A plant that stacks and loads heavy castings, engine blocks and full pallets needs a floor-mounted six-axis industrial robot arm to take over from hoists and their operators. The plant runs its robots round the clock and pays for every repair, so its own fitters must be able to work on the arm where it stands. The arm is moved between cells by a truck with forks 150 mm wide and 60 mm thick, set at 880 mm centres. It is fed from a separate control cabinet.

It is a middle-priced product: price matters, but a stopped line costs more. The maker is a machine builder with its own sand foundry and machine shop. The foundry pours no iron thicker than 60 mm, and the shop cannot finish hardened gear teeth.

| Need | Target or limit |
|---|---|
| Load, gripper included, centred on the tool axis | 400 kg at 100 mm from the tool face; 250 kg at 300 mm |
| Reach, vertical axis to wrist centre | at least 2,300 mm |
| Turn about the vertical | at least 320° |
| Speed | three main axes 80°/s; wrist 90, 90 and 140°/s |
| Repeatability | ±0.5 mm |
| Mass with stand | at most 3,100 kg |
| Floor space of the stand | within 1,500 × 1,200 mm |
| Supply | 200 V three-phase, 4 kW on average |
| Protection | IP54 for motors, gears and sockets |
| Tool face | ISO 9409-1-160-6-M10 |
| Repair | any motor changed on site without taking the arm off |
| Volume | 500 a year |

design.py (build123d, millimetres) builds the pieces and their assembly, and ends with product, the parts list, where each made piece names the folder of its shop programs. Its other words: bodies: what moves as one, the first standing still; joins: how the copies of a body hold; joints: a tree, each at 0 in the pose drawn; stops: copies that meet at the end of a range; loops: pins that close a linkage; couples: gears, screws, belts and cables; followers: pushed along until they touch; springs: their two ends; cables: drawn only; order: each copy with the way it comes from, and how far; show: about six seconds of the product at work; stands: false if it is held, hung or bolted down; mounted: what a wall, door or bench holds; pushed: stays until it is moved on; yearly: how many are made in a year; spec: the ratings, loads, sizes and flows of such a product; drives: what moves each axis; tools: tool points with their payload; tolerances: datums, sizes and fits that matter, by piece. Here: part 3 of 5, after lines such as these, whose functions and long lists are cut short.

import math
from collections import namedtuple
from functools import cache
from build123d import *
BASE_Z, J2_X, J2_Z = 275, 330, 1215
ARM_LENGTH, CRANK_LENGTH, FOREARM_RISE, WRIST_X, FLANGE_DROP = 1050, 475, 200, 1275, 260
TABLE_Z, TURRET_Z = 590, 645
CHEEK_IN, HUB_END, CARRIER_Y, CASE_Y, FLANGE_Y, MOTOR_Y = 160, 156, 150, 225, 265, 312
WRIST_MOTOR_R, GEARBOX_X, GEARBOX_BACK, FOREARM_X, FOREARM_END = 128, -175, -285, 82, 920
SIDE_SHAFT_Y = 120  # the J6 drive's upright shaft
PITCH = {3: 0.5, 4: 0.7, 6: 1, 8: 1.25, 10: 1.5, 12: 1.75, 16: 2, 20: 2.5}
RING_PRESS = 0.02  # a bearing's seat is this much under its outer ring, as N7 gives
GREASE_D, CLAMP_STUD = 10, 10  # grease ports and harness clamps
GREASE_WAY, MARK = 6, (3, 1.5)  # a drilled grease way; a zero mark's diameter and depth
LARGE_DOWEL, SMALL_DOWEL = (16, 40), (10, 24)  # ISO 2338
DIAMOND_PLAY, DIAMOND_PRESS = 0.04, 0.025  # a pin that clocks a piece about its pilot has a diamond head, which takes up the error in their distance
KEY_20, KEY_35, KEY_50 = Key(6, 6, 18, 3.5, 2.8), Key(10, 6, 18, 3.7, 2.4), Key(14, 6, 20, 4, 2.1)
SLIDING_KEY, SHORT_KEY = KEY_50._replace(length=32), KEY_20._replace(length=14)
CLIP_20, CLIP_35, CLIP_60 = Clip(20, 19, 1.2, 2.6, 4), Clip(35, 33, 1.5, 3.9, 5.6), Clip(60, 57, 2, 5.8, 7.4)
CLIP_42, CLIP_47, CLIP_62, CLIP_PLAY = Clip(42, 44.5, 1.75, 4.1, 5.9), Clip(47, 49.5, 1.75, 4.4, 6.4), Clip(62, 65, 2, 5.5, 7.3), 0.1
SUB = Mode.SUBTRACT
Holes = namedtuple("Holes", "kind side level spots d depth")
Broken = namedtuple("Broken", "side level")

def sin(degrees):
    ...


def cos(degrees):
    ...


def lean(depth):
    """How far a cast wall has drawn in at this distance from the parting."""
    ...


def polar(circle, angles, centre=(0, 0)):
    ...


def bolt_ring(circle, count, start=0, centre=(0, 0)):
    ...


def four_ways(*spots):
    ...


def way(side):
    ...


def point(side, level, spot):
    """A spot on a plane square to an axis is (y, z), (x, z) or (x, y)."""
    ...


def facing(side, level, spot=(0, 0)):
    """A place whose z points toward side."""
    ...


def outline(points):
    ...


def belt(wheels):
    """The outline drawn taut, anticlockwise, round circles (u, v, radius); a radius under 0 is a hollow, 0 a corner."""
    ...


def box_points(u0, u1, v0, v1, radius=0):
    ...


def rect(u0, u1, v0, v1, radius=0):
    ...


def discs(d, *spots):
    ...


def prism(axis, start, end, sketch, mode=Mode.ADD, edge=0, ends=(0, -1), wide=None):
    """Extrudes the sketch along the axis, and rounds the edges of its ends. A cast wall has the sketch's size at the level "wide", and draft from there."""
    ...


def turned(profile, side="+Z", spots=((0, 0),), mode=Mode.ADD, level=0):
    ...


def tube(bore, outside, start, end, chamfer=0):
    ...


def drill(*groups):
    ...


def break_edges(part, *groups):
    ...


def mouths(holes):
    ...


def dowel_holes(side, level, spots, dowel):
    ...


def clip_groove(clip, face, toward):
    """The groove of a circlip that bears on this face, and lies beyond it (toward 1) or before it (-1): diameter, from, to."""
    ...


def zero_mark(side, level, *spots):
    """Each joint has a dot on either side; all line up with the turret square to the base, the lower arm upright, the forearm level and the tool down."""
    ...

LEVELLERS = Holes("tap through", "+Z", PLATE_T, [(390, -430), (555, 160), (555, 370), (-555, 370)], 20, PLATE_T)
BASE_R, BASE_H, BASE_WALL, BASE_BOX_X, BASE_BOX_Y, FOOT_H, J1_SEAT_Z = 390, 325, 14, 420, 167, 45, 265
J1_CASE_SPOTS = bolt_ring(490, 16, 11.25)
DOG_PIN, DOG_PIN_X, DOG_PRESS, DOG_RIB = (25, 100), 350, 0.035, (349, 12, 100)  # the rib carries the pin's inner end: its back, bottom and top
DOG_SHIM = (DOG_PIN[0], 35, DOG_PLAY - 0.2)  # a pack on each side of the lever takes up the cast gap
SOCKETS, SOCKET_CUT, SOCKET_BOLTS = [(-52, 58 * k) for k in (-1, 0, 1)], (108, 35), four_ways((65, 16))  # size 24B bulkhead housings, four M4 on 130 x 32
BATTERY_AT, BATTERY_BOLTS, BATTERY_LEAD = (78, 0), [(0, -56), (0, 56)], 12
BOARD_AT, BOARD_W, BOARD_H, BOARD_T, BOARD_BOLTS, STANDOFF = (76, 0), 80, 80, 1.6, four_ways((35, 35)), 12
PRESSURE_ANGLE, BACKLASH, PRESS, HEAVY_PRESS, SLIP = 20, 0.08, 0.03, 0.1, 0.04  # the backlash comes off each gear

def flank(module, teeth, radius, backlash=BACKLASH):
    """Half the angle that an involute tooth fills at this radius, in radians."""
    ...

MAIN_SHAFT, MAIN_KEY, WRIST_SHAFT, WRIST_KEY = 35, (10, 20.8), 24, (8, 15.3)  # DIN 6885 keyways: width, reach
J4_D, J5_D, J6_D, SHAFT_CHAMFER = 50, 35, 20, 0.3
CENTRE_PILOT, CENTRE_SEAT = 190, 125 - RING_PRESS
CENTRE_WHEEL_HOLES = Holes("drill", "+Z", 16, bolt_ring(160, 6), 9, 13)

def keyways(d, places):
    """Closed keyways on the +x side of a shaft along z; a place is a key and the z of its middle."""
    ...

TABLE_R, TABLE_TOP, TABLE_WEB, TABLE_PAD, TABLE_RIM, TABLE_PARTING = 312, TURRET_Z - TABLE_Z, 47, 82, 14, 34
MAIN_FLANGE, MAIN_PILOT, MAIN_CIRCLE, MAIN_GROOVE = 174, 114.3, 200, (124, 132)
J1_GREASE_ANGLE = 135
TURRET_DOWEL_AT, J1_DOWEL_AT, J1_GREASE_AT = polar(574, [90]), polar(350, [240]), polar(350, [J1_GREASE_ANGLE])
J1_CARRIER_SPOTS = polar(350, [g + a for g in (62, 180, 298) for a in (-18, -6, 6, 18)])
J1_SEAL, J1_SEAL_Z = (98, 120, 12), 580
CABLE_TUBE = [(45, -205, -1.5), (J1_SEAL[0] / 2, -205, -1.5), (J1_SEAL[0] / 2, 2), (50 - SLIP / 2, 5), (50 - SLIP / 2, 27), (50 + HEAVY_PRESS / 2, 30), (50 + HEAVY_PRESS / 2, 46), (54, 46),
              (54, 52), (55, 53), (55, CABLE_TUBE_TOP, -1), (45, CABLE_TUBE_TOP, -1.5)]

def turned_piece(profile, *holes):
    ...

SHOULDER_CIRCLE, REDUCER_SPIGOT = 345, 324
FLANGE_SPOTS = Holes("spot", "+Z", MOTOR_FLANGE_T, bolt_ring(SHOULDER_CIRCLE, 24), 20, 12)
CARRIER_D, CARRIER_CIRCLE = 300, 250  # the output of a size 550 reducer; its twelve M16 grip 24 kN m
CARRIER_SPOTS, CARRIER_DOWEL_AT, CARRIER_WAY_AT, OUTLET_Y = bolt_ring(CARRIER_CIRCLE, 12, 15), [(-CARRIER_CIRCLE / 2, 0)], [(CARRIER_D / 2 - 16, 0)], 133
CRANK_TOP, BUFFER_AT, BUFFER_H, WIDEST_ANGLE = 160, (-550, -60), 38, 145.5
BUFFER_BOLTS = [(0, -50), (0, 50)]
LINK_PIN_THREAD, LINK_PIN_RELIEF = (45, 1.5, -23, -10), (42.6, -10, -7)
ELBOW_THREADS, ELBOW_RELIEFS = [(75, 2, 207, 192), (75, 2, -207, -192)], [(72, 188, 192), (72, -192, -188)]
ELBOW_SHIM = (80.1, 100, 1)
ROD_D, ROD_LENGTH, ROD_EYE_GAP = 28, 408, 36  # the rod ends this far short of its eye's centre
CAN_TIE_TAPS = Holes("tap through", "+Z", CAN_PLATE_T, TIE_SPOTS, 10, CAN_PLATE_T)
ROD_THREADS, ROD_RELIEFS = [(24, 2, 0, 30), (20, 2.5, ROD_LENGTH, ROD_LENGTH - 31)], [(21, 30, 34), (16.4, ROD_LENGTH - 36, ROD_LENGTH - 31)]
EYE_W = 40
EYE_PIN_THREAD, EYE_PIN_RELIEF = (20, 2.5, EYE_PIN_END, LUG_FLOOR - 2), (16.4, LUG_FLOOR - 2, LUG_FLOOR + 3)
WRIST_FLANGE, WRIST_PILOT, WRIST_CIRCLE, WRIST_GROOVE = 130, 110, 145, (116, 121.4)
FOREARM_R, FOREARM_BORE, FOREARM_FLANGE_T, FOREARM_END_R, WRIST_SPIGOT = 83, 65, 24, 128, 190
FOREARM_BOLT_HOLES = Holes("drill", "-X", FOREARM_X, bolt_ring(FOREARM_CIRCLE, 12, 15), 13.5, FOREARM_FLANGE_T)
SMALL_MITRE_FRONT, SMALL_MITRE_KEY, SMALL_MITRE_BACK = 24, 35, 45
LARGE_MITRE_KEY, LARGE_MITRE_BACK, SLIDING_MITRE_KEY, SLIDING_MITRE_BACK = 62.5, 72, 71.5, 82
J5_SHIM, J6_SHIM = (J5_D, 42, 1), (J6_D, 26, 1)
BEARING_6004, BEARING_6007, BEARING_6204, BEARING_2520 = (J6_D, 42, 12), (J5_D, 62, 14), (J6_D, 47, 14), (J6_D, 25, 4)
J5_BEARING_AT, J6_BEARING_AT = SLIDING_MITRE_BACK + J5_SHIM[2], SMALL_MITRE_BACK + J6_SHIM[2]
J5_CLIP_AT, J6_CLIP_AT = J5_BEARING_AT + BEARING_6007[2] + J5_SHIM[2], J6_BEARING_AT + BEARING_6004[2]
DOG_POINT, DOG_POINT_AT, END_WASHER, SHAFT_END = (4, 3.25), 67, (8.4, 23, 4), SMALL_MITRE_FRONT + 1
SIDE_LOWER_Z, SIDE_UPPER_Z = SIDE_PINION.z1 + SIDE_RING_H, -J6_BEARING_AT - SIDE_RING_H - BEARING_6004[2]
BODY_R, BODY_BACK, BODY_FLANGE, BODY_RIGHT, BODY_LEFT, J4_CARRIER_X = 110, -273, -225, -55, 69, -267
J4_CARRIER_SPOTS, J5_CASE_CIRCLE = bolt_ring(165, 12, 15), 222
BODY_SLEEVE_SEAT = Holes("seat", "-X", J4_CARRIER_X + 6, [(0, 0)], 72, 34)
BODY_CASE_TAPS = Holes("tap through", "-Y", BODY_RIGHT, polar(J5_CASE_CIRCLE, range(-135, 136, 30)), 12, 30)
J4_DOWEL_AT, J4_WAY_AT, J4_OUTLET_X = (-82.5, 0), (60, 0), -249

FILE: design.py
# Bearing sleeves
J5_SEAT_R, J5_SLEEVE_END = (BEARING_6007[1] - RING_PRESS) / 2, 6.5 - J5_BEARING_AT
# J5's is pressed into the body, 0.03 to 0.1 tight, until its flange seats in the well, just below the face that the J4 carrier bears on
J5_SLEEVE_D, J5_SLEEVE_BACK = BODY_SLEEVE_SEAT.d + 0.08, J4_CARRIER_X + 0.1
J5_SLEEVE = [(25, J5_SLEEVE_BACK, -0.5), (42, J5_SLEEVE_BACK, -0.5), (42, BODY_SLEEVE_SEAT.level), (J5_SLEEVE_D / 2, BODY_SLEEVE_SEAT.level), (J5_SLEEVE_D / 2, -229), (35, -228), (35, J5_SLEEVE_END, -0.5), (J5_SEAT_R, J5_SLEEVE_END, -0.5),
             (J5_SEAT_R, -J5_BEARING_AT - BEARING_6007[2]), (25, -J5_BEARING_AT - BEARING_6007[2])]
J5_SLEEVE_GROOVE = clip_groove(CLIP_62, -J5_BEARING_AT, 1)
# The cross shaft's two angular contact bearings stand back to back, which spreads their load centres to 42: 1 kN on each at J6's rated torque, 22000 h
CROSS_WALL, CROSS_SEAT_R, CROSS_LIP, CROSS_MOUTH_R = (BODY_LEFT + 2, 80), (BEARING_6204[1] - RING_PRESS) / 2, (20, J6_BEARING_AT - 2), 29
CROSS_SLEEVE = [(*CROSS_LIP, -0.3), (34.99, CROSS_LIP[1], -1), (34.99, CROSS_WALL[1]), (48, CROSS_WALL[1]), (48, CROSS_WALL[1] + 6, -0.5), (CROSS_MOUTH_R, CROSS_WALL[1] + 6, -0.5), (CROSS_MOUTH_R, CROSS_WALL[1] + 1),
                (CROSS_SEAT_R, CROSS_WALL[1] + 1, -0.5), (CROSS_SEAT_R, J6_BEARING_AT), (CROSS_LIP[0], J6_BEARING_AT)]
CROSS_SLEEVE_GROOVE = clip_groove(CLIP_47, SIDE_SHAFT_Y - J6_BEARING_AT, 1)
CROSS_SLEEVE_HOLES = Holes("drill", "+Z", CROSS_WALL[1] + 6, bolt_ring(84, 4, 45), 6.6, 6)


def bearing_sleeve(profile, groove, *holes):
    with BuildPart() as part:
        turned(profile)
        turned(tube(0, *groove), mode=SUB)
        drill(*holes)
    return part.part


def make_j5_sleeve():
    return bearing_sleeve(J5_SLEEVE, J5_SLEEVE_GROOVE)


def make_cross_sleeve():
    return bearing_sleeve(CROSS_SLEEVE, CROSS_SLEEVE_GROOVE, CROSS_SLEEVE_HOLES)


SIDE_IN, SIDE_OUT, SIDE_BOTTOM, J5_CARRIER_Y, HAND_TOP, HAND_BOTTOM, HAND_LEFT, COVER_T = -104, -152, -160, -130, -130, -166, 160, 6
J5_CARRIER_SPOTS = [s for g in (30, 150, 270) for s in polar(140, (g - 17, g, g + 17)) + polar(100, (g - 12, g + 12))]
SIDE_FOOT_SPOTS = [(s * x, z) for s in (-1, 1) for x, z in ((24, -144), (56, -143), (84, -140), (82, -118))]
SIDE_SEAT = Holes("seat", "+Y", SIDE_IN, [(0, 0)], 170, SIDE_IN - J5_CARRIER_Y)
SIDE_SPOTS = Holes("spot", "-Y", SIDE_OUT, J5_CARRIER_SPOTS + SIDE_FOOT_SPOTS, 17.5, 12)
SIDE_CARRIER_HOLES = Holes("drill", "-Y", SIDE_OUT, J5_CARRIER_SPOTS, 11, J5_CARRIER_Y - SIDE_OUT)
SIDE_FOOT_HOLES = Holes("drill", "-Y", SIDE_OUT, SIDE_FOOT_SPOTS, 11, SIDE_IN - SIDE_OUT)
SIDE_GREASE_TAP = Holes("tap through", "-Y", SIDE_OUT, [(0, 0)], GREASE_D, J5_CARRIER_Y - SIDE_OUT)
# Two dowels set the J6 housing on the J5 axis, and are reamed through both pieces while a mandrel lines their bores up
J5_DOWEL_AT, SIDE_DOWEL_SPOTS, SIDE_R, SIDE_PARTING = (0, 70), [(-70, -131), (70, -131)], 104, -127
SIDE_DOWELS = [dowel_holes("+Y", J5_CARRIER_Y, [J5_DOWEL_AT], SMALL_DOWEL), dowel_holes("+Y", SIDE_IN, SIDE_DOWEL_SPOTS, SMALL_DOWEL)]
SIDE_MARK = zero_mark("+Z", SIDE_R, (0, SIDE_IN - 6))
SIDE_EDGE = Broken("+Y", SIDE_IN)
SIDE_HOLES = [SIDE_SEAT, SIDE_SPOTS, mouths(SIDE_SPOTS), SIDE_CARRIER_HOLES, SIDE_FOOT_HOLES, SIDE_GREASE_TAP, *SIDE_DOWELS, SIDE_MARK]


@cache
def side_arm_casting():
    with BuildPart() as part:
        prism("Y", SIDE_IN, SIDE_OUT, belt([(0, 0, SIDE_R), (-88, SIDE_BOTTOM + 14, 14), (88, SIDE_BOTTOM + 14, 14)]), edge=9, ends=[-1], wide=SIDE_PARTING)
    return part.part


@cache
def make_side_arm():
    with BuildPart() as part:
        add(side_arm_casting())
        break_edges(part, SIDE_EDGE)
        drill(*SIDE_HOLES)
    return part.part


SIDE_SHAFT_AT, J6_CASE_SPOTS, J6_SPIGOT = [(0, SIDE_SHAFT_Y)], polar(204, (22.5, 56, 124, 157.5, 202.5, 247.5, 292.5, 337.5)), 180
HAND_R, SIDE_COVER_SPOTS = 114, four_ways((51, 51))
# The J6 reducer seats on the housing's milled face. The side pinion slides into its bay over a cast floor, and a rubber-clad cap closes the bore under it
HAND_SEAT = Holes("seat", "-Z", HAND_BOTTOM, [(0, 0)], J6_SPIGOT, 10)
HAND_ROOF, HAND_FLOOR, HAND_ROOM_R, HAND_WINDOW, SEALING_CAP = -138, -158, 87.5, 52, (52, 7)
HAND_CAP_SEAT = Holes("seat", "-Z", HAND_BOTTOM, SIDE_SHAFT_AT, SEALING_CAP[0], HAND_FLOOR - HAND_BOTTOM + 1)
HAND_LOWER_SEAT = Holes("seat", "-Z", HAND_ROOF, SIDE_SHAFT_AT, BEARING_6204[1] - RING_PRESS, SIDE_LOWER_Z + BEARING_6204[2] - HAND_ROOF)
HAND_CLIP_GROOVE = Holes("clip", "-Z", clip_groove(CLIP_47, SIDE_LOWER_Z, -1)[1], SIDE_SHAFT_AT, CLIP_47.groove, CLIP_47.thickness + CLIP_PLAY)
HAND_UPPER_SEAT = Holes("seat", "-Z", HAND_ROOF + HAND_LOWER_SEAT.depth, SIDE_SHAFT_AT, BEARING_6004[1], 1 - HAND_WINDOW - HAND_ROOF - HAND_LOWER_SEAT.depth)
HAND_SLEEVE_FACE = Holes("recess", "+Y", CROSS_WALL[1] + 3, [(0, 0)], 98, 3)
HAND_SLEEVE_SEAT = Holes("seat", "+Y", CROSS_WALL[1], [(0, 0)], 70, CROSS_WALL[1] - CROSS_WALL[0] + 1)
HAND_SLEEVE_TAPS = Holes("tap through", "+Y", CROSS_WALL[1], CROSS_SLEEVE_HOLES.spots, 6, CROSS_WALL[1] - CROSS_WALL[0])
HAND_CASE_TAPS = Holes("tap", "-Z", HAND_BOTTOM, J6_CASE_SPOTS, 10, 22)
HAND_FOOT_TAPS = [Holes("tap", "-Y", SIDE_IN, [s for s in SIDE_FOOT_SPOTS if s not in SIDE_FOOT_SPOTS[::4]], 10, 17), Holes("tap through", "-Y", SIDE_IN, SIDE_FOOT_SPOTS[::4], 10, 25)]
HAND_COVER_TAPS = Holes("tap", "+Y", HAND_LEFT, SIDE_COVER_SPOTS, 6, 12)
HAND_KEY_TAP = Holes("tap through", "+Z", 63, SIDE_SHAFT_AT, GREASE_D, 12)  # plugged; a key reaches the side shaft's screw through it
HAND_GREASE_TAPS = [Holes("tap through", "-X", -63, [(SIDE_SHAFT_Y, 0)], GREASE_D, 13), Holes("tap through", "-X", -HAND_R, [(0, -147)], GREASE_D, 31)]
HAND_GREASE_WAY = Holes("drill", "-Z", HAND_BOTTOM, [(-36, 98)], 11, 122)  # it comes down beside the spur gears' mesh; the reducer's flange closes its mouth
HAND_DOWELS = dowel_holes("-Y", SIDE_IN, SIDE_DOWEL_SPOTS, SMALL_DOWEL)
HAND_EDGE = Broken("-Z", HAND_BOTTOM)

HAND_HOLES = [*HAND_GREASE_TAPS, HAND_SEAT, HAND_CAP_SEAT, HAND_LOWER_SEAT, HAND_UPPER_SEAT, HAND_CLIP_GROOVE, HAND_SLEEVE_FACE, HAND_SLEEVE_SEAT, HAND_SLEEVE_TAPS, HAND_CASE_TAPS, *HAND_FOOT_TAPS,
              HAND_COVER_TAPS, HAND_KEY_TAP, HAND_GREASE_WAY, HAND_DOWELS]


def hand_plan(edge):
    return belt([(98, edge + 4, 4), (0, 0, HAND_R), (0, SIDE_SHAFT_Y, 53), (0, 0, HAND_R), (-98, edge + 4, 4)])


@cache
def j6_housing_casting():
    foot = 62 + lean(63 - HAND_ROOF)
    with BuildPart() as part:
        prism("Z", HAND_BOTTOM, HAND_TOP, hand_plan(SIDE_IN - 4), edge=3, ends=[-1], wide=HAND_ROOF)
        prism("Y", CROSS_WALL[0], HAND_LEFT, outline([(0.3 - foot, -150), (foot - 0.3, -150), (foot, HAND_ROOF), (62, 63, 16), (-62, 63, 16), (-foot, HAND_ROOF)]), edge=1.5)
        for sign in (-1, 1):
            with BuildPart(mode=Mode.PRIVATE) as lug:
                prism("Y", SIDE_IN, -70, outline([(sign * 45, -135), (sign * 97.6, -135), (sign * 97, -104, 6), (sign * 76, -104, 6)]))
                prism("X", -100, 100, outline([(-71, -136), (-72, -100), (-60, -100), (-60, -136)]), SUB)
            add(lug.part)
        prism("Y", SIDE_IN - 10, SIDE_IN, rect(-120, 120, -170, -100), SUB)
        prism("Y", CROSS_WALL[1] + 3, HAND_LEFT + 1, rect(-51, 51, -HAND_WINDOW, HAND_WINDOW, 28), SUB)
        prism("Y", CROSS_WALL[0] - 1, 88, rect(-44, 44, -122, -62, 10), SUB)
        prism("Z", HAND_FLOOR, HAND_ROOF, belt([(0, 0, HAND_ROOM_R), (53, 84, -8), (0, SIDE_SHAFT_Y, 46), (-53, 84, -8)]), SUB)
        prism("Z", HAND_BOTTOM, HAND_FLOOR, discs(2 * HAND_ROOM_R), SUB)
    return part.part


@cache
def make_j6_housing():
    with BuildPart() as part:
        add(j6_housing_casting())
        break_edges(part, HAND_EDGE)
        drill(*HAND_HOLES)
    return part.part


def side_cover_blank():
    with BuildSketch() as sketch:
        RectangleRounded(124, 124, 14)
        add(discs(6.6, *SIDE_COVER_SPOTS), mode=SUB)
    return sketch.sketch


def make_side_cover():
    with BuildPart() as part:
        prism("Z", 0, COVER_T, side_cover_blank())
    return part.part


# ISO 9409-1-160-6-M10
TOOL_PILOT = 142
TOOL_FLANGE = [(0, 8), (50, 8), (50, 0, -0.8), (100, 0, -7), (100, 63, -1), (92, 63, -0.5), (92, 26), (TOOL_PILOT / 2, 26, -0.8), (TOOL_PILOT / 2, 22), (0, 22)]
TOOL_TAPS = Holes("tap through", "-Z", 0, bolt_ring(160, 6, 30), 10, 26)
TOOL_PIN = Holes("ream", "-Z", 0, [(80, 0)], 10, 26)
TOOL_SPOTS = Holes("spot", "-Z", 0, bolt_ring(124, 12, 15), 17.5, 12)
TOOL_BOLT_HOLES = Holes("drill", "-Z", 0, TOOL_SPOTS.spots, 11, 22)
TOOL_MOUTHS = [mouths(h) for h in (TOOL_SPOTS, TOOL_TAPS, TOOL_PIN)]
TOOL_DOWEL, TOOL_MARK = dowel_holes("+Z", 22, [(-62, 0)], SMALL_DOWEL), zero_mark("+X", 100, (0, 57))


def make_tool_flange():
    return turned_piece(TOOL_FLANGE, TOOL_TAPS, TOOL_PIN, TOOL_SPOTS, TOOL_BOLT_HOLES, TOOL_DOWEL, TOOL_MARK, *TOOL_MOUTHS)


# ---------------------------------------------------------------- standard parts
CAP_HEADS = {3: 5.5, 4: 7, 6: 10, 8: 13, 10: 16, 12: 18, 16: 24, 20: 30}
HEX_KEYS = {3: 2.5, 4: 3, 6: 5, 8: 6, 10: 8, 12: 10, 16: 14, 20: 17}
NUTS = {10: (16, 8.4), 20: (30, 18)}
TIP, SPIGOT_PLAY, RACE_GAP = 0.6, 0.02, 0.1
RING_BORE, RUBBER_OVER = 0.01, 0.3  # as sold, a bearing's bore is this much under its size, and a rubber skin this much over


def polygon(flats, sides=6, turn=0):
    with BuildSketch() as sketch:
        RegularPolygon(flats / 2, sides, major_radius=False, rotation=turn)
    return sketch.sketch


def hexagon(flats, start, end):
    bevel = flats * 0.062
    with BuildPart() as feature:
        prism("Z", start, end, polygon(flats))
        turned([(0, start), (flats / 2, start), (flats * 0.578, start + bevel), (flats * 0.578, end - bevel), (flats / 2, end), (0, end)], mode=Mode.INTERSECT)
    add(feature.part)


def shank(d, length):
    return [(0, -length), (d / 2, -length, -min(TIP, d / 8)), (d / 2, 0)]


@cache
def make_cap_screw(d, length):
    with BuildPart() as part:
        turned([*shank(d, length), (CAP_HEADS[d] / 2, 0), (CAP_HEADS[d] / 2, d, -d / 10), (0, d)])
        prism("Z", 0.45 * d, d, polygon(HEX_KEYS[d]), SUB)
    return part.part


@cache
def make_hex_bolt(d, length):
    with BuildPart() as part:
        turned([*shank(d, length), (0, 0)])
        hexagon(NUTS[d][0], 0, 0.625 * d)
    return part.part


@cache
def make_set_screw(d, length):
    with BuildPart() as part:
        turned([*shank(d, length), (0, 0)])
        prism("Z", -0.52 * d, 0, polygon(d / 2), SUB)
    return part.part


def make_dog_point():
    d, length = DOG_POINT
    with BuildPart() as part:
        turned([(0, -MITRE_SCREW_L), (d / 2 - 0.05, -MITRE_SCREW_L), (d / 2 - 0.05, length - MITRE_SCREW_L), (MITRE_SCREW.d / 2, length - MITRE_SCREW_L, -TIP), (MITRE_SCREW.d / 2, 0), (0, 0)])
        prism("Z", -3, 0, polygon(3), SUB)
    return part.part


@cache
def make_stud(d, length):
    return turned_piece([*shank(d, length), (0, 0)])


@cache
def make_nut(d, sizes=None):
    flats, height = sizes or NUTS[d]
    with BuildPart() as part:
        hexagon(flats, 0, height)
        prism("Z", 0, height, discs(d), SUB)
    return part.part


@cache
def make_ring(bore, outside, width, chamfer=0):
    return turned_piece(tube(bore, outside, 0, width, chamfer))


@cache
def make_lock_nut(d, outside, width):
    with BuildPart() as part:
        turned([(d / 2, 0), (d / 2 + 6, 0), (outside / 2, 2), (outside / 2, width), (d / 2, width)])
        with PolarLocations(outside / 2, 4):
            Box(6, 7, 3 * width, mode=SUB)
    return part.part


def race(bore, outside):
    return bore / 2 + round((outside - bore) / 3) / 2


def row(r, z, half, gap=0):
    return [(r + gap, z - half - gap / 2), (r + half + 1.4 * gap, z), (r + gap, z + half + gap / 2)]


@cache
def make_inner_ring(bore, outside, width):
    r, seat = race(bore, outside), (bore - RING_BORE) / 2
    return turned_piece([(seat, 0, -0.3), (r, 0), *row(r, width / 2, 1), (r, width), (seat, width, -0.3)])


@cache
def make_outer_ring(bore, outside, width):
    r = race(bore, outside)
    return turned_piece([(outside / 2, 0, -0.3), (r + RACE_GAP, 0), *row(r, width / 2, 1, RACE_GAP), (r + RACE_GAP, width), (outside / 2, width, -0.3)])


@cache
def make_lip_seal(bore, outside, width):
    r, outside = bore / 2, outside + RUBBER_OVER
    return turned_piece([(r + 1, 0), (outside / 2, 0), (outside / 2, width, -0.5), (outside / 2 - 2.5, width), (outside / 2 - 2.5, 2.5), (r + 3, 2.5), (r + 3, width - 1), (r + 1, width - 1), (r, width - 3)])


def make_sealing_cap():
    r, width = (SEALING_CAP[0] + RUBBER_OVER) / 2, SEALING_CAP[1]
    return turned_piece([(0, 0), (r, 0), (r, width, -0.5), (r - 2.5, width), (r - 2.5, 2), (0, 2)])


@cache
def make_o_ring(bore, cord):
    with BuildPart() as part:
        Torus((bore + cord) / 2, cord / 2)
    return part.part


@cache
def make_key(key):
    with BuildPart() as part:
        with BuildSketch(Plane.YZ):
            SlotOverall(key.length, key.width, rotation=90)
        extrude(amount=key.height)
    return part.part


@cache
def make_dowel(d, length):
    return turned_piece(tube(0, d, 0, length, d / 10))


@cache
def make_diamond_pin(d, length):
    """The head is relieved along x."""
    shank_r, r, land = (d + DIAMOND_PRESS) / 2, (d - DIAMOND_PLAY) / 2, 0.075 * d
    with BuildPart() as part:
        turned([(0, 0), (shank_r, 0, -d / 10), (shank_r, length / 2), (r, length / 2), (r, length, -d / 10), (0, length)])
        for sign in (-1, 1):
            prism("Z", length / 2, length, outline([(sign * u, v) for u, v in ((land, -r), (d, -r), (d, r), (land, r), (0.8 * r, 0))]), SUB)
    return part.part


SCALE_Z, SCALE_SPAN, SCALE_TICK = (19, 33), 11, 1  # the J1 zero plate on the table's rim; degrees


def make_scale_plate():
    (r0, z0), (r1, z1) = ((TABLE_R - lean(TABLE_TOP - TABLE_PARTING) * (TABLE_PARTING - z) / (TABLE_PARTING - TABLE_RIM), z) for z in SCALE_Z)
    with BuildPart() as part:
        revolve(Plane.XZ.rotated((0, 0, -SCALE_SPAN / 2)) * outline([(r0, z0), (r0 + 1, z0), (r1 + 1, z1), (r1, z1)]), Axis.Z, SCALE_SPAN)
        with Locations(*(Rot(0, 0, k * SCALE_TICK) * Pos(r0 + 1.8, 0, z0 + 4 * (k == 0)) for k in range(-4, 5))):
            Box(2, 0.6, 12, mode=SUB)
    return part.part


@cache
def make_circlip(clip):
    """Its lugs point outward on a shaft, and inward in a bore."""
    _, groove, thickness, back, lug = clip
    r, out = groove / 2, 1 if groove < clip.size else -1
    with BuildPart() as part:
        with BuildSketch():
            add(discs(groove + 1.5 * back, (-back / 4, 0)) if out > 0 else discs(groove))
            add(discs(groove) if out > 0 else discs(groove - 1.5 * back, (back / 4, 0)), mode=SUB)
            with BuildSketch(mode=Mode.PRIVATE) as lugs:
                Circle(max(r, r + out * lug))
                Circle(min(r, r + out * lug), mode=SUB)
                add(rect(0, groove, -lug - 2, lug + 2), mode=Mode.INTERSECT)
            add(lugs.sketch)
            add(rect(0, groove, out - 2, 2 - out), mode=SUB)
            add(discs(min(2, lug / 2.5), *polar(groove + out * lug, [sign * math.degrees((lug / 2 + 2) / (r + out * lug / 2)) for sign in (-1, 1)])), mode=SUB)
        extrude(amount=thickness)
    return part.part


GREASE_THREAD = 10


@cache
def make_grease_nipple():
    with BuildPart() as part:
        turned([*shank(GREASE_D, GREASE_THREAD), (2.5, 0), (2.5, 7), (3.25, 9), (2.2, 12), (0, 12)])
        hexagon(12, 0, 4)
    return part.part


EYE_BOLT = (8, 13, 20, 36)  # DIN 580: thread, its length, collar and eye's bore, eye's outside


@cache
def make_eye_bolt():
    d, length, bore, outside = EYE_BOLT
    with BuildPart() as part:
        turned([*shank(d, length), (bore / 2, 0), (bore / 2, 3), (bore / 4 + 1, 6), (0, 6)])
        with Locations(facing("+X", 0, (0, outside / 2 + 1))):
            Torus((outside + bore) / 4, (outside - bore) / 4)
    return part.part


@cache
def make_grommet():
    return turned_piece([(23, -20, 2), (31, -20, -2), (31, 0), (36, 0), (36, 4, 2), (23, 4, 2)])


@cache
def make_blanking_plug():
    return turned_piece([(0, -2), (10, -2), (10, -7), (12 + RUBBER_OVER, -7, -0.5), (12 + RUBBER_OVER, 0), (17, 0), (17, 2, 1), (0, 3)])


# Each motor's cables: diameter, place about the J1 axis, and the heading and radius of the arch in which each leaves the bush. The thickest lie on the outside of both bends.
Route = namedtuple("Route", "d x y heading arch")
POWER_D, WRIST_POWER_D, BRAKE_D, ENCODER_D, LEAD_D, EARTH_D = 14, 10, 5, 7, 4, 6
WAYS = {"J1": [Route(POWER_D, -12, -16, -65, 45), Route(BRAKE_D, -5, -8, -65, 35), Route(ENCODER_D, 15, -7, -60, 60)],
        "J2": [Route(POWER_D, -12, 0, -50, 45), Route(BRAKE_D, 19, -1, -55, 20), Route(ENCODER_D, 13, -15, -35, 35)],
        "J3": [Route(POWER_D, -12, 16, 60, 45), Route(BRAKE_D, 0, 13, 70, 35), Route(ENCODER_D, 8, 17, 65, 30)],
        "J4": [Route(WRIST_POWER_D, 3, 5, 55, 35), Route(ENCODER_D, 0, 20, 95, 25)],
        "J5": [Route(WRIST_POWER_D, 4, -6, 70, 50), Route(ENCODER_D, 15, 13, 65, 25)],
        "J6": [Route(WRIST_POWER_D, 3, -17, 50, 50), Route(ENCODER_D, 13, 3, 60, 60)]}
HARNESS_BUSH_H, CABLE_GRIP = 20, 0.5  # the holes of bush and inserts are this much under their cables
# Each clamp squeezes a split rubber insert that has a hole for each cable, and a thin nut locks its stud. The wrist's six cables lie in three rows and two layers
BASE_CLAMP, ARM_CLAMP, CLAMP_W, CLAMP_NUT = (80, 51, 15), (42, 32, 17), 20, (16, 5)  # bore, from the wall to its centre, length of thread in the wall
ROW_PITCH, LAYER_OFFSET = 12, 6
LUG_T, LUG_REACH = 2, 30
ALL_WAYS = [(route.d, (route.x, route.y)) for route in sum(WAYS.values(), [])]
WRIST_WAYS = [(d, (layer * LAYER_OFFSET, k * ROW_PITCH)) for k in (-1, 0, 1) for d, layer in ((WRIST_POWER_D, -1), (ENCODER_D, 1))]


def cable_holder(profile, ways):
    with BuildPart() as part:
        turned(profile)
        for d, spot in ways:
            prism("Z", -HARNESS_BUSH_H, HARNESS_BUSH_H, discs(d - CABLE_GRIP, spot), SUB)
    return part.part


def make_harness_bush():
    r = CABLE_TUBE[0][0] + RUBBER_OVER
    return cable_holder([(0, -HARNESS_BUSH_H), (r, -HARNESS_BUSH_H, -1), (r, 0), (50, 0), (50, 3, 1), (0, 3)], ALL_WAYS)


def make_base_insert():
    return cable_holder(tube(0, BASE_CLAMP[0] + RUBBER_OVER, -CLAMP_W / 2, CLAMP_W / 2, 0.5), ALL_WAYS)


@cache
def make_arm_insert():
    return cable_holder(tube(0, ARM_CLAMP[0] + RUBBER_OVER, -CLAMP_W / 2, CLAMP_W / 2, 0.5), WRIST_WAYS)


def make_edge_guard():
    r, end = CABLE_TUBE[0][:2]
    return turned_piece([(r - 3, end - 5, 2), (r + 4, end - 5, 2), (r + 4, end), (r + RUBBER_OVER, end), (r + RUBBER_OVER, end + 15, -0.5), (r - 3, end + 15, 1)])


@cache
def make_clamp(bore, reach, stud):
    with BuildPart() as part:
        turned([*shank(CLAMP_STUD, stud), (CLAMP_STUD / 2, reach - bore / 2), (0, reach - bore / 2)])
        prism("X", -CLAMP_W / 2, CLAMP_W / 2, discs(bore + 8, (0, reach)))
        prism("X", -CLAMP_W / 2, CLAMP_W / 2, discs(bore, (0, reach)), SUB)
    return part.part


def make_earth_lug():
    with BuildPart() as part:
        prism("Z", 0, LUG_T, belt([(0, 0, 8), (-18, 0, 4)]))
        prism("X", -LUG_REACH, -16, discs(9, (0, 4.6)))
        prism("X", -LUG_REACH, -20, discs(EARTH_D + 0.2, (0, 4.6)), SUB)
        prism("Z", 0, LUG_T, discs(8.4), SUB)
    return part.part


BUFFER_PLATE_T = 6


@cache
def make_block_buffer():
    with BuildPart() as part:
        prism("Z", 0, BUFFER_H, rect(-22, 22, -72, 72, 4), edge=3, ends=[-1])
        drill(Holes("spot", "+Z", BUFFER_H, BUFFER_BOLTS, 18, BUFFER_H - BUFFER_PLATE_T), Holes("drill", "+Z", BUFFER_H, BUFFER_BOLTS, 9, BUFFER_H))
    return part.part


@cache
def make_round_buffer():
    return turned_piece([*shank(16, 16), (47.5, 0), (47.5, 60, 8), (0, 60)])


SOCKET_EAR, SOCKET_BACK = 4, -20


@cache
def make_socket():
    with BuildPart() as part:
        prism("Z", 0, SOCKET_EAR, rect(-70, 70, -21.5, 21.5, 4))
        prism("Z", SOCKET_EAR, 27, rect(-60, 60, -21.5, 21.5, 4))
        prism("Z", SOCKET_BACK, 0, rect(-52, 52, -17, 17, 2))
        prism("Z", 8, 27, rect(-55, 55, -17.5, 17.5, 2), SUB)
        prism("Z", 8, 24, rect(-42, 42, -13, 13, 1))
        prism("Z", 0, SOCKET_EAR, discs(4.5, *SOCKET_BOLTS), SUB)
    return part.part


@cache
def make_battery_box():
    with BuildPart() as part:
        prism("Z", 0, 70, rect(-43, 43, -48, 48, 5), edge=3, ends=[-1])
        prism("Z", 0, SOCKET_EAR, rect(-12, 12, -63, 63, 5))
        prism("Z", 0, SOCKET_EAR, discs(4.5, *BATTERY_BOLTS), SUB)
        prism("Z", 0, 8, discs(BATTERY_LEAD), SUB)
    return part.part


ROD_END_RACE, ROD_END_SHANK = 50, 70


@cache
def make_rod_end():
    with BuildPart() as part:
        turned([(0, 20), (19, 20), (22, ROD_END_SHANK, -2), (0, ROD_END_SHANK)])
        prism("Y", 18.5, 30, rect(-30, 30, 0, 50), SUB)
        prism("Y", -30, -18.5, rect(-30, 30, 0, 50), SUB)
        prism("Y", -18.5, 18.5, discs(84), edge=4)
        prism("Y", -30, 30, discs(ROD_END_RACE + 0.2), SUB)
        turned(tube(0, 24, ROD_EYE_GAP - 4, ROD_END_SHANK), mode=SUB)
    return part.part


@cache
def make_rod_end_ball():
    return turned_piece(tube(30, ROD_END_RACE, -EYE_W / 2, EYE_W / 2, 0.5))


# ---------------------------------------------------------------- servo motors: z = 0 is the flange's face, the shaft points to -z
# flange, its thickness, pilot, bolt circle, bolt hole, shaft, its length, key (width, height over the shaft), rotor, and where stator, frame, cap and boss end
Motor = namedtuple("Motor", "flange flange_t pilot circle hole shaft shaft_l key rotor stator_end frame_end cap_end boss_end")
MAIN_MOTOR = Motor(MAIN_FLANGE, 16, MAIN_PILOT, MAIN_CIRCLE, 13.5, MAIN_SHAFT, 79, (MAIN_KEY[0], 3), 100, 180, 233, 253, 288)
WRIST_MOTOR = Motor(WRIST_FLANGE, 12, WRIST_PILOT, WRIST_CIRCLE, 9, WRIST_SHAFT, 55, (WRIST_KEY[0], 3), 68, 165, 215, 228, 255)
POWER_PLUG, BRAKE_PLUG, ENCODER_PLUG, REAR_PLUG_R = (40, 208, 172), (24, 55, 140), (24, 272, 80), 52  # diameter, from the flange, reach from the axis


def motor_section(m):
    """An octagon whose corners clear the four screws."""
    cut = m.flange - (m.circle / 2 - 0.75 * m.hole - 2) * math.sqrt(2)
    return outline(box_points(-m.flange / 2, m.flange / 2, -m.flange / 2, m.flange / 2, -round(cut)))


def motor_plug(plug, root):
    d, z, reach = plug
    turned([(0, root), (d / 2, root), (d / 2, reach - 16, -1), (d / 2 - 4, reach - 16), (d / 2 - 4, reach, -1), (0, reach)], "-Y", [(0, z)])


@cache
def make_motor_frame(m):
    half = m.flange / 2
    with BuildPart() as part:
        prism("Z", 0, m.flange_t, rect(-half, half, -half, half, 6))
        prism("Z", m.flange_t, m.frame_end, motor_section(m))
        turned([(0, -4), (m.pilot / 2 - SPIGOT_PLAY, -4, -0.5), (m.pilot / 2 - SPIGOT_PLAY, 0), (0, 0)])
        if m is MAIN_MOTOR:
            motor_plug(POWER_PLUG, half - 2)
            motor_plug(BRAKE_PLUG, half - 2)
        turned([(0, -5), (m.shaft / 2 + 0.5, -5), (m.shaft / 2 + 0.5, 24), (m.rotor / 2 + 1, 24), (m.rotor / 2 + 1, m.frame_end), (0, m.frame_end)], mode=SUB)
        prism("Z", 0, m.flange_t, discs(m.hole, *bolt_ring(m.circle, 4, 45)), SUB)
    return part.part


@cache
def make_motor_rotor(m):
    r, (key_w, key_h) = m.shaft / 2, m.key
    with BuildPart() as part:
        turned([(0, -m.shaft_l), (r, -m.shaft_l, -1), (r, 25), (m.rotor / 2, 25), (m.rotor / 2, m.stator_end), (r, m.stator_end), (r, m.frame_end - 1), (0, m.frame_end - 1)])
        prism("Z", 3 - m.shaft_l, -9, rect(r - 2, r + key_h, -key_w / 2, key_w / 2))
    return part.part


@cache
def make_motor_brake(m):
    return turned_piece(tube(m.shaft + 1, m.rotor + 2, m.stator_end + 1, m.frame_end))


@cache
def make_motor_encoder(m):
    boss = round(0.3 * m.flange)
    with BuildPart() as part:
        prism("Z", m.frame_end, m.cap_end, motor_section(m), edge=4, ends=[-1])
        turned([(0, m.cap_end), (boss + 3, m.cap_end), (boss, m.boss_end, 8), (0, m.boss_end)])
        if m is MAIN_MOTOR:
            motor_plug(ENCODER_PLUG, 30)
        else:
            turned(tube(0, 24, m.cap_end - 1, m.boss_end + 3), spots=[(0, -REAR_PLUG_R), (REAR_PLUG_R, 0)])
    return part.part


# ---------------------------------------------------------------- cycloidal reducers: case, carrier and input, z along the axis inside
J1_CASE_TOP, J1_INPUT_TOP = 580, 596
J1_CARRIER_TAPS = Holes("tap", "+Z", TABLE_Z, J1_CARRIER_SPOTS, 16, 30)
J1_INPUT_TAPS = Holes("tap through", "+Z", J1_INPUT_TOP, CENTRE_WHEEL_HOLES.spots, 8, 13)
CARRIER_SEAT_Y = 255
J4_CASE_X, J4_CARRIER_END = FOREARM_END + 40, WRIST_X + J4_CARRIER_X
J4_CARRIER_TAPS = Holes("tap", "+Z", J4_CARRIER_END, J4_CARRIER_SPOTS, 12, 22)
J5_CASE_SEAT, J6_CASE_SEAT, J6_CARRIER_END = 86, 182, FLANGE_DROP - 22
J5_CARRIER_TAPS = Holes("tap", "+Z", -J5_CARRIER_Y, J5_CARRIER_SPOTS, 10, 24)
J6_CARRIER_TAPS = Holes("tap", "+Z", J6_CARRIER_END, TOOL_SPOTS.spots, 10, 24)
J6_ANVIL_TAP = Holes("tap through", "+Z", J6_CARRIER_END, [(0, 0)], GREASE_D, 12)  # an anvil pin backs the input through it while the wheel is pressed on; then plugged
J6_CASE_HOLES = [(x, -y) for x, y in J6_CASE_SPOTS]  # as the reducer sees them, upside down
FLANGE_WHEEL_AT = 160
FLANGE_WHEEL_KEY = FLANGE_WHEEL_AT - 10


def running(r, start, end, gap=0):
    """A skin that runs in a reducer's own bearing, or with a gap the bore round it."""
    r -= SPIGOT_PLAY
    return [(r + gap, start), *row(r, (start + end) / 2, 4, gap), (r + gap, end)]


def make_j1_case():
    seat, r = BASE_Z + J1_SEAT_Z, 230 - SPIGOT_PLAY
    return turned_piece([*running(200, 400, J1_CASE_TOP, RACE_GAP), (260, J1_CASE_TOP, -1), (260, seat), (r, seat), (r, 400, -2)], Holes("drill", "+Z", J1_CASE_TOP, J1_CASE_SPOTS, 17.5, 40))


def make_j1_carrier():
    down, up, half = math.hypot(*J1_GREASE_AT[0]), 110, GREASE_WAY / 2
    with BuildPart(mode=Mode.PRIVATE) as passage:
        prism("Y", -half, half, rect(up - half, down + half, 412, TABLE_Z))
        prism("Y", -half, half, rect(up + half, down - half, 412 + GREASE_WAY, TABLE_Z), SUB)
    with BuildPart() as part:
        turned([*running(200, 400, J1_CASE_TOP), (200 - SPIGOT_PLAY, TABLE_Z, -1), (97, TABLE_Z), (97, 582), *running(75, 400, 582, RACE_GAP)[::-1]])
        drill(J1_CARRIER_TAPS, dowel_holes("+Z", TABLE_Z, J1_DOWEL_AT, LARGE_DOWEL))
        add(Rot(0, 0, J1_GREASE_ANGLE) * passage.part, mode=SUB)
    return part.part


def make_j1_input():
    return turned_piece([(53, 400), *running(75, 400, 582), (75 - SPIGOT_PLAY, 583), (CENTRE_PILOT / 2 - SPIGOT_PLAY, 583), (CENTRE_PILOT / 2 - SPIGOT_PLAY, J1_INPUT_TOP, -0.5),
                         (J1_SEAL[1] / 2, J1_INPUT_TOP, -0.5), (J1_SEAL[1] / 2, J1_SEAL_Z), (53, J1_SEAL_Z)], J1_INPUT_TAPS)


@cache
def make_shoulder_case():
    r = REDUCER_SPIGOT / 2 - SPIGOT_PLAY
    return turned_piece([(r, 162, -1), (r, CASE_Y), (185, CASE_Y), (185, FLANGE_Y), (r, FLANGE_Y), (r, 285, -1), *running(CARRIER_D / 2, 162, 285, RACE_GAP)[::-1]], Holes("drill", "+Z", FLANGE_Y, FLANGE_SPOTS.spots, 13.5, 40))


@cache
def make_shoulder_carrier():
    r = CARRIER_D / 2 - SPIGOT_PLAY
    return turned_piece([(0, CARRIER_Y), (r, CARRIER_Y, -1), *running(CARRIER_D / 2, 162, 285)[1:], *running(28, 199, 285, RACE_GAP)[::-1], (0, 199)], Holes("spot", "+Z", 285, CARRIER_SPOTS, 26, 285 - CARRIER_SEAT_Y), Holes("drill", "+Z", 285, CARRIER_SPOTS, 17.5, 135),
                        Holes("drill", "+Z", 285, CARRIER_WAY_AT, GREASE_WAY, 135), dowel_holes("-Z", CARRIER_Y, CARRIER_DOWEL_AT, LARGE_DOWEL))


def keyed_sleeve(profile, width, reach, start, end, *holes):
    with BuildPart() as part:
        turned(profile)
        prism("Z", start, end, rect(0, reach, -width / 2, width / 2), SUB)
        drill(*holes)
    return part.part


INPUT_SCREW = Holes("tap through", "+X", 28, [(0, 292)], 6, 28 - MAIN_KEY[1])


@cache
def make_shoulder_input():
    """The reducer's input gear sits on the motor's shaft, and slides out with it."""
    r, bore = INPUT_SCREW.level - RACE_GAP, MAIN_SHAFT / 2 + 0.01
    return keyed_sleeve([(0, 200), (r, 200, -2), (r, 300, -1), (bore, 300, -0.5), (bore, 231), (0, 231)], *MAIN_KEY, 231, 300, INPUT_SCREW)


def make_j4_case():
    r = WRIST_SPIGOT / 2 - SPIGOT_PLAY
    return turned_piece([(r, FOREARM_END - 8, -0.5), (r, FOREARM_END), (127, FOREARM_END), (127, J4_CASE_X, -1), (106, J4_CASE_X), (106, J4_CARRIER_END - 10, -1), (101, J4_CARRIER_END - 10), (101, J4_CARRIER_END - 31), *running(85, FOREARM_END - 8, J4_CARRIER_END - 31, RACE_GAP)[::-1]],
                        Holes("drill", "+Z", J4_CASE_X, FOREARM_BOLT_HOLES.spots, 13.5, 40), zero_mark("-Y", -106, (0, J4_CARRIER_END - 15)))


def make_j4_carrier():
    end = J4_CARRIER_END
    return turned_piece([*running(85, FOREARM_END - 8, end - 31)[:-1], (85 - SPIGOT_PLAY, end - 30), (100 - SPIGOT_PLAY, end - 30), (100 - SPIGOT_PLAY, end, -0.5), (22, end), (22, end - 32),
                         *running(32, FOREARM_END - 8, end - 32, RACE_GAP)[::-1]], J4_CARRIER_TAPS,
                        Holes("drill", "+Z", end, [(-J4_WAY_AT[0], 0)], GREASE_WAY, end - FOREARM_END + 8), dowel_holes("+Z", end, [(-J4_DOWEL_AT[0], 0)], SMALL_DOWEL))


def make_j4_input():
    bore = (J4_D + SLIP) / 2
    return keyed_sleeve([(bore, FOREARM_END + 2, -1), *running(32, FOREARM_END + 2, J4_CARRIER_END - 42), (bore, J4_CARRIER_END - 42)], SLIDING_KEY.width, J4_D / 2 + SLIDING_KEY.proud, FOREARM_END, FOREARM_END + 56)


def make_j5_case():
    r, spots = WRIST_SPIGOT / 2 - SPIGOT_PLAY, BODY_CASE_TAPS.spots
    return turned_piece([(75, 49.5), (r, 49.5, -0.5), (r, -BODY_RIGHT), (125, -BODY_RIGHT), (125, 100, -1), *running(85, 57, 100, RACE_GAP)[::-1], (75, 57)], Holes("spot", "+Z", 100, spots, 20, 100 - J5_CASE_SEAT), Holes("drill", "+Z", 100, spots, 13.5, 45),
                        zero_mark("+Y", 125, (0, 94)))


def make_j5_carrier():
    r = 85 - SPIGOT_PLAY
    return turned_piece([(50, 58), *running(85, 58, 99)[:-1], (r, -J5_CARRIER_Y, -0.5), (4, -J5_CARRIER_Y), (4, 126), (39, 126), (39, 121), *running(21, 74, 121, RACE_GAP)[::-1], (50, 74)], J5_CARRIER_TAPS,
                        Holes("drill", "+Z", 121, [(0, 36)], GREASE_WAY, 47), dowel_holes("+Z", -J5_CARRIER_Y, [J5_DOWEL_AT], SMALL_DOWEL))


def make_j5_input():
    with BuildPart() as part:
        turned([(0, 52), (J5_D / 2, 52, -0.5), (J5_D / 2, 72), (21 - SPIGOT_PLAY, 72), *running(21, 75, 120)[1:], (0, 120)])
        keyways(J5_D, [(KEY_35, LARGE_MITRE_KEY)])
    return part.part


def make_j6_case():
    r, face = J6_SPIGOT / 2 - SPIGOT_PLAY, -HAND_BOTTOM
    return turned_piece([(84.5, face - 9.5), (r, face - 9.5, -0.5), (r, face), (HAND_R, face), (HAND_R, 193, -1), (90, 193), (90, 232), *running(75, face, 232, RACE_GAP)[::-1], (84.5, face)],
                        Holes("spot", "+Z", 193, J6_CASE_HOLES, 17.5, 193 - J6_CASE_SEAT), Holes("drill", "+Z", 193, J6_CASE_HOLES, 11, 27), zero_mark("+X", HAND_R, (0, 187)))


def make_j6_carrier():
    return turned_piece([*running(75, 168, 230)[:-1], (75 - SPIGOT_PLAY, J6_CARRIER_END - 5), (TOOL_PILOT / 2 - SPIGOT_PLAY, J6_CARRIER_END - 5), (TOOL_PILOT / 2 - SPIGOT_PLAY, J6_CARRIER_END, -0.5), (0, J6_CARRIER_END), (0, 226), *running(13, 168, 226, RACE_GAP)[::-1]], J6_CARRIER_TAPS,
                        J6_ANVIL_TAP, dowel_holes("+Z", J6_CARRIER_END, TOOL_DOWEL.spots, SMALL_DOWEL))


def make_j6_input():
    with BuildPart() as part:
        turned([(0, 140), (J6_D / 2, 140, -0.5), (J6_D / 2, FLANGE_WHEEL_AT), (13 - SPIGOT_PLAY, FLANGE_WHEEL_AT), *running(13, 169, 225)[1:], (0, 225)])
        keyways(J6_D, [(KEY_20, FLANGE_WHEEL_KEY)])
    return part.part


# ---------------------------------------------------------------- mitre gears, from a gear maker: the cones' apex is the origin
Mitre = namedtuple("Mitre", "module teeth face bore front_r front rim hub_r boss_r boss back key")
MITRE_BACKLASH, MITRE_PRESS = 0.25, 0.02
LARGE_MITRE = Mitre(3, 32, 16, J5_D - MITRE_PRESS, 24, 53, 6, 31, 21, 3, LARGE_MITRE_BACK, KEY_35)
SLIDING_MITRE = LARGE_MITRE._replace(bore=J5_D, front=40, boss_r=24, boss=9, back=SLIDING_MITRE_BACK)
SMALL_MITRE = Mitre(2.5, 24, 11, J6_D, 15, SMALL_MITRE_FRONT, 4, 17, 14, 3, SMALL_MITRE_BACK, KEY_20)
MITRE_SCREW, MITRE_SCREW_L = Holes("tap through", "-X", -SLIDING_MITRE.hub_r, [(0, DOG_POINT_AT)], 6, SLIDING_MITRE.hub_r - J5_D / 2), 16

MITRE_SEAT = Holes("seat", "-Z", SLIDING_MITRE.front, [(0, 0)], BEARING_6004[1] - RING_PRESS, J6_CLIP_AT - SLIDING_MITRE.front)


@cache
def make_mitre_gear(g):
    pitch, back_teeth = g.module * g.teeth / 2, g.teeth / cos(45)
    inner = 1 - g.face / (pitch / cos(45))
    root = (pitch - 1.25 * g.module * cos(45), pitch + 1.25 * g.module * sin(45))

    def tooth(size):
        def corner(height, hand):
            r = pitch + height * cos(45)
            return Vector(r, hand * flank(g.module, back_teeth, pitch / cos(45) + height, MITRE_BACKLASH) * (pitch / cos(45) + height), pitch - height * sin(45)) * size
        left, right = ([corner(h * g.module, hand) for h in (-1.5, -0.2, 1)] for hand in (-1, 1))
        return Wire([Edge.make_three_point_arc(*left), Edge.make_line(left[2], right[2]), Edge.make_three_point_arc(*right[::-1]), Edge.make_line(right[0], left[0])])

    toe, heel = [v * (inner - 0.01) for v in root], [v * 1.01 for v in root]
    with BuildPart() as part:
        turned([(g.bore / 2, g.front, -0.5), (g.front_r, g.front), (toe[0] - 1.5, toe[1] + 1.5), toe, heel, (heel[0] - g.rim, heel[1] + g.rim), (g.hub_r, heel[1] + g.rim), (g.hub_r, g.back - g.boss), (g.boss_r, g.back - g.boss), (g.boss_r, g.back), (g.bore / 2, g.back, -0.5)])
        with PolarLocations(0, g.teeth):
            add(Solid.make_loft([tooth(inner), tooth(1)], ruled=True))
        prism("Z", g.front - 1, g.back, rect(0, g.bore / 2 + g.key.proud, -g.key.width / 2, g.key.width / 2), SUB)
        if g is SLIDING_MITRE:
            drill(MITRE_SCREW, MITRE_SEAT)
            turned(tube(0, *clip_groove(CLIP_42, J6_BEARING_AT, -1)), mode=SUB)
    return part.part


# ---------------------------------------------------------------- pieces
YELLOW, DARK_GREY, LIGHT_GREY, BLACK, RED = "#e9c400 paint", "#4a4d50 paint", "#aeb2b8 paint", "#17171a paint", "#b3202c plastic"
IRON, GREY_IRON, ALLOY, MILD, STRUCTURAL = "ductile iron", "cast iron", "aluminium A356", "mild steel S235", "structural steel S355"
C45, TOUGH, GEAR_STEEL, BRONZE = "steel C45", "alloy steel 42CrMo4", "case-hardening steel 16MnCr5", "phosphor bronze"
PIECES, PLACES, BODIES, JOINS, FLOWS = {}, {}, {"stand": []}, [], {}


def made(material, finish, *names):
    for name in names:
        PIECES[name] = {"folder": name.lower().replace(" ", "_"), "material": material, "finish": finish}


def bought(name, sold_as, finish="steel", material="steel", grams=None, **more):
    PIECES[name] = {"bought": sold_as, "finish": finish, "material": material, **({"grams": grams} if grams else {}), **more}


def standard(name, sold_as, finish=None):
    PIECES[name] = {"bought": sold_as, **({"finish": finish} if finish else {})}


def thread(male, d, start, end, pitch=None):
    return {"male": male, "d": d, "pitch": pitch or PITCH[d], "from": list(start), "to": list(end)}


def tapped(*groups):
    return [thread(False, h.d, point(h.side, h.level, s), point(h.side, h.level, s) - way(h.side) * h.depth) for h in groups for s in h.spots]


def threaded(name, *threads):
    PIECES[name]["threads"] = [thread(True, d, (0, 0, start), (0, 0, end), pitch) for d, pitch, start, end in threads]


made(MILD, "#b4aca8 paint", "Floor plate")
made(MILD, LIGHT_GREY, "Riser tube", "Riser plate")
made(GREY_IRON, DARK_GREY, "Base")
made(GREY_IRON, YELLOW, "Table", "Motor flange")
made(MILD, DARK_GREY, "Fork pocket", "Pocket plate", "Connector panel")
made("FR4", "green plastic", "Battery board")
made(GEAR_STEEL, "steel", "Centre wheel", "J1 pinion", "J4 pinion", "J5 pinion", "J6 pinion", "J4 wheel", "J5 wheel", "J6 wheel", "Side pinion", "Flange wheel")
made(IRON, YELLOW, "Turret", "Lower arm", "Crank", "Link", "Elbow housing", "Wrist body", "Side arm", "J6 housing")
made("cast steel", YELLOW, "Right weight", "Left weight")
made(ALLOY, YELLOW, "Wrist gearbox", "Forearm")
made(MILD, YELLOW, "Can tube", "Can bottom", "Can top", "Hood shell", "Hood back", "Hood front", "Hood strip", "Port cover", "Side cover", "Elbow cap", "Harness guard")
made(MILD, "steel", "Spring disc")
made(MILD, "blackened steel", "Filler weight")
made(STRUCTURAL, DARK_GREY, "Stop dog", "Dog head")
made(STRUCTURAL, "chrome", "Trunnion pin")
made(C45, "steel", "Link sleeve", "Elbow spacer", "J5 sleeve", "Cross sleeve", "J4 shaft", "J5 shaft", "J6 shaft", "Cross shaft", "Side shaft", "Side ring", "Side spacer", "Cable tube")
made(C45, "chrome", "Balancer rod")
made(C45, "blackened steel", "Eye spacer", "Tool flange")
made(TOUGH, "blackened steel", "Link pin", "Eye pin")
made(TOUGH, "steel", "Elbow shaft")
made(BRONZE, "bronze", "Rod guide", "Trunnion bush")
made("spring steel", "blackened steel", "Outer spring", "Middle spring", "Inner spring")
threaded("Link pin", LINK_PIN_THREAD)
threaded("Elbow shaft", *ELBOW_THREADS)
threaded("Balancer rod", *ROD_THREADS)
threaded("Eye pin", EYE_PIN_THREAD)
PIECES["Floor plate"]["threads"], PIECES["Can bottom"]["threads"] = tapped(LEVELLERS), tapped(CAN_TIE_TAPS)

# name: diameter, length, finish. All are class 12.9. Screws, nuts, studs and set screws go in with thread lock, which also seals the threads that reach a grease room
SCREWS = {"Foot screw": (20, 65, None), "Pocket screw": (16, 55, None), "Panel screw": (6, 16, None), "Socket screw": (4, 8, None), "Earth screw": (8, 16, None), "Board screw": (3, 6, None),
          "J1 case screw": (16, 70, None), "Centre wheel screw": (8, 25, None), "Table screw": (16, 70, None), "Main motor screw": (12, 35, "blackened steel"), "Turret screw": (16, 55, YELLOW),
          "Carrier screw": (16, 130, None), "Motor flange screw": (12, 90, YELLOW), "Guard screw": (8, 20, YELLOW), "Buffer screw, thread lock": (8, 25, "blackened steel"), "Link pin screw": (8, 20, "blackened steel"), "Weight screw": (20, 140, None),
          "Bearing screw": (6, 12, None), "Right filler screw": (16, 230, None), "Left filler screw": (16, 100, None),
          "Elbow cap screw": (6, 16, YELLOW), "Guide screw": (6, 20, YELLOW), "Forearm screw": (12, 45, YELLOW), "Gearbox screw": (10, 55, None), "Wrist motor screw": (8, 25, "blackened steel"),
          "Hood plate screw": (10, 25, None), "Cover screw": (6, 16, YELLOW), "J4 case screw": (12, 65, "blackened steel"), "Wrist body screw": (12, 60, YELLOW), "J5 case screw": (12, 55, "blackened steel"), "Side arm screw": (10, 30, YELLOW),
          "Side foot screw": (10, 50, YELLOW), "Wrist cover screw": (6, 16, YELLOW), "J6 case screw": (10, 35, "blackened steel"), "End screw": (8, 20, None), "Tool flange screw": (10, 30, "blackened steel")}
for screw, (size, screw_length, screw_finish) in SCREWS.items():
    standard(screw, f"ISO4762 M{size}x{screw_length}", screw_finish)
ANCHOR_L, LEVELLER_L, TIE_L, WASHER, FOREARM_WASHER = 75, 90, 400, (21, 37, 3), (13, 24, 2.5)
bought("Anchor", "bonded floor anchor M20 (the part above the floor)", "zinc steel", grams=190, threads=[thread(True, 20, (0, 0, 0), (0, 0, -ANCHOR_L))])
standard("Levelling screw", f"ISO4017 M20x{LEVELLER_L}", "blackened steel")
standard("Nut", "ISO4032 M20")
standard("Washer", "ISO7089 M20")
# 300 HV. The forearm's screws are tightened to 100 N m: 45 kN each, twice their load in a stop, and 145 MPa on the aluminium
standard("Forearm washer", "ISO7089 M12", YELLOW)
DOWELS = {"Large": LARGE_DOWEL, "Small": SMALL_DOWEL}
for dowel, (dowel_d, dowel_length) in DOWELS.items():
    standard(f"{dowel} dowel", f"ISO2338 {dowel_d}x{dowel_length}")
    bought(f"{dowel} diamond pin", f"diamond locating pin {dowel_d}x{dowel_length}, hardened, press-fit shank p6", grams=round(0.005 * dowel_d ** 2 * dowel_length))
bought("Dog pin", "hardened and ground dowel pin {} r6 x {}".format(*DOG_PIN), grams=385)
bought("Zero plate", "self-adhesive zero mark plate 60 x 14 x 1", "aluminium", "aluminium", 2)
standard("Tie rod", f"ROD M10x{TIE_L}", YELLOW)
standard("Tie nut", "ISO4032 M10", YELLOW)
standard("Standoff", f"STANDOFF M3x{STANDOFF}")
standard("Main set screw", "ISO4026 M6x6")
standard("Set screw", "ISO4026 M6x8")
bought("Mitre set screw", f"dog point set screw ISO 4028 M6x{MITRE_SCREW_L}", "blackened steel", grams=2.5, threads=[thread(True, 6, (0, 0, 0), (0, 0, DOG_POINT[1] - MITRE_SCREW_L))])
MAIN_O_RING, WRIST_O_RING = (124, 3), (116, 2)
standard("Main O-ring", "ORING {}x{}".format(*MAIN_O_RING))
standard("Wrist O-ring", "ORING {}x{}".format(*WRIST_O_RING))
KEYS = {SHORT_KEY: "Short key", KEY_20: "Small key", KEY_35: "Middle key", KEY_50: "Large key", SLIDING_KEY: "Sliding key"}
for key_sizes, key_name in KEYS.items():
    bought(key_name, "parallel key DIN 6885 A {}x{}x{}".format(*key_sizes), grams=round(0.007 * math.prod(key_sizes[:3])))
CLIPS = {clip: f"Circlip {clip.size}" for clip in (CLIP_20, CLIP_35, CLIP_42, CLIP_47, CLIP_60, CLIP_62)}
for clip_sizes, clip_name in CLIPS.items():
    bought(clip_name, f"circlip DIN {471 + (clip_sizes.groove > clip_sizes.size)} {clip_sizes.size}x{clip_sizes.thickness}", "blackened steel", "spring steel",
           round(0.02 * clip_sizes.size * clip_sizes.thickness * clip_sizes.back), flexible=True)
bought("Bearing washer", "washer ISO 7093 M6", "zinc steel", grams=3)
bought("Eye washer", "heavy washer DIN 7349 M20, 200 HV", "zinc steel", grams=74)
bought("End washer", "heavy hardened washer DIN 6340 M8", "blackened steel", grams=11)
for shim, (bore, outside, _), weight in (("Elbow shim", ELBOW_SHIM, 22), ("J5 shim", J5_SHIM, 3), ("J6 shim", J6_SHIM, 1), ("Dog shim", DOG_SHIM, 7)):
    bought(shim, f"pack of shim rings DIN 988 {bore:.0f}x{outside}, chosen to fit", grams=weight)
bought("Grease nipple", "grease nipple DIN 71412 A M10x1.5", "zinc steel", grams=10, threads=[thread(True, GREASE_D, (0, 0, 0), (0, 0, -GREASE_THREAD))])
bought("Grease plug", "taper plug DIN 906 M10x1.5", "zinc steel", grams=5, threads=[thread(True, GREASE_D, (0, 0, 0), (0, 0, -GREASE_THREAD))])
for clamp, (bore, _, stud), weight, ways, rubber in (("Base", BASE_CLAMP, 170, ALL_WAYS, 100), ("Arm", ARM_CLAMP, 80, WRIST_WAYS, 27)):
    bought(f"{clamp} clamp", f"two-screw clamp {bore} with M{CLAMP_STUD} stud", "zinc steel", grams=weight, threads=[thread(True, CLAMP_STUD, (0, 0, CLAMP_NUT[1] + 1), (0, 0, -stud))])
    bought(f"{clamp} insert", f"split multi-cable insert {bore} for {len(ways)} cables", "black rubber", "rubber NBR", rubber)
standard("Clamp nut", f"ISO4035 M{CLAMP_STUD}")
bought("Harness bush", "split cable grommet 90 for 15 cables", "black rubber", "rubber NBR", 150)
bought("Edge guard", "edge grommet for a 90 bore", "black rubber", "rubber NBR", 25)
bought("Earth lug", "toothed ring terminal M8, 10 mm2", "tin", "copper", 8)
bought("Grommet", "cable grommet 60 x 46", "black rubber", "rubber NBR", 40)
bought("Eye bolt", f"eye bolt DIN 580 M{EYE_BOLT[0]}", "zinc steel", grams=60, threads=[thread(True, EYE_BOLT[0], (0, 0, 0), (0, 0, -EYE_BOLT[1]))])
bought("Blanking plug", "blanking plug 24", YELLOW, "rubber NBR", 4)
bought("Block buffer", "buffer rail 44 x 144 x 38, urethane on a steel plate", "black rubber", "steel", 480)
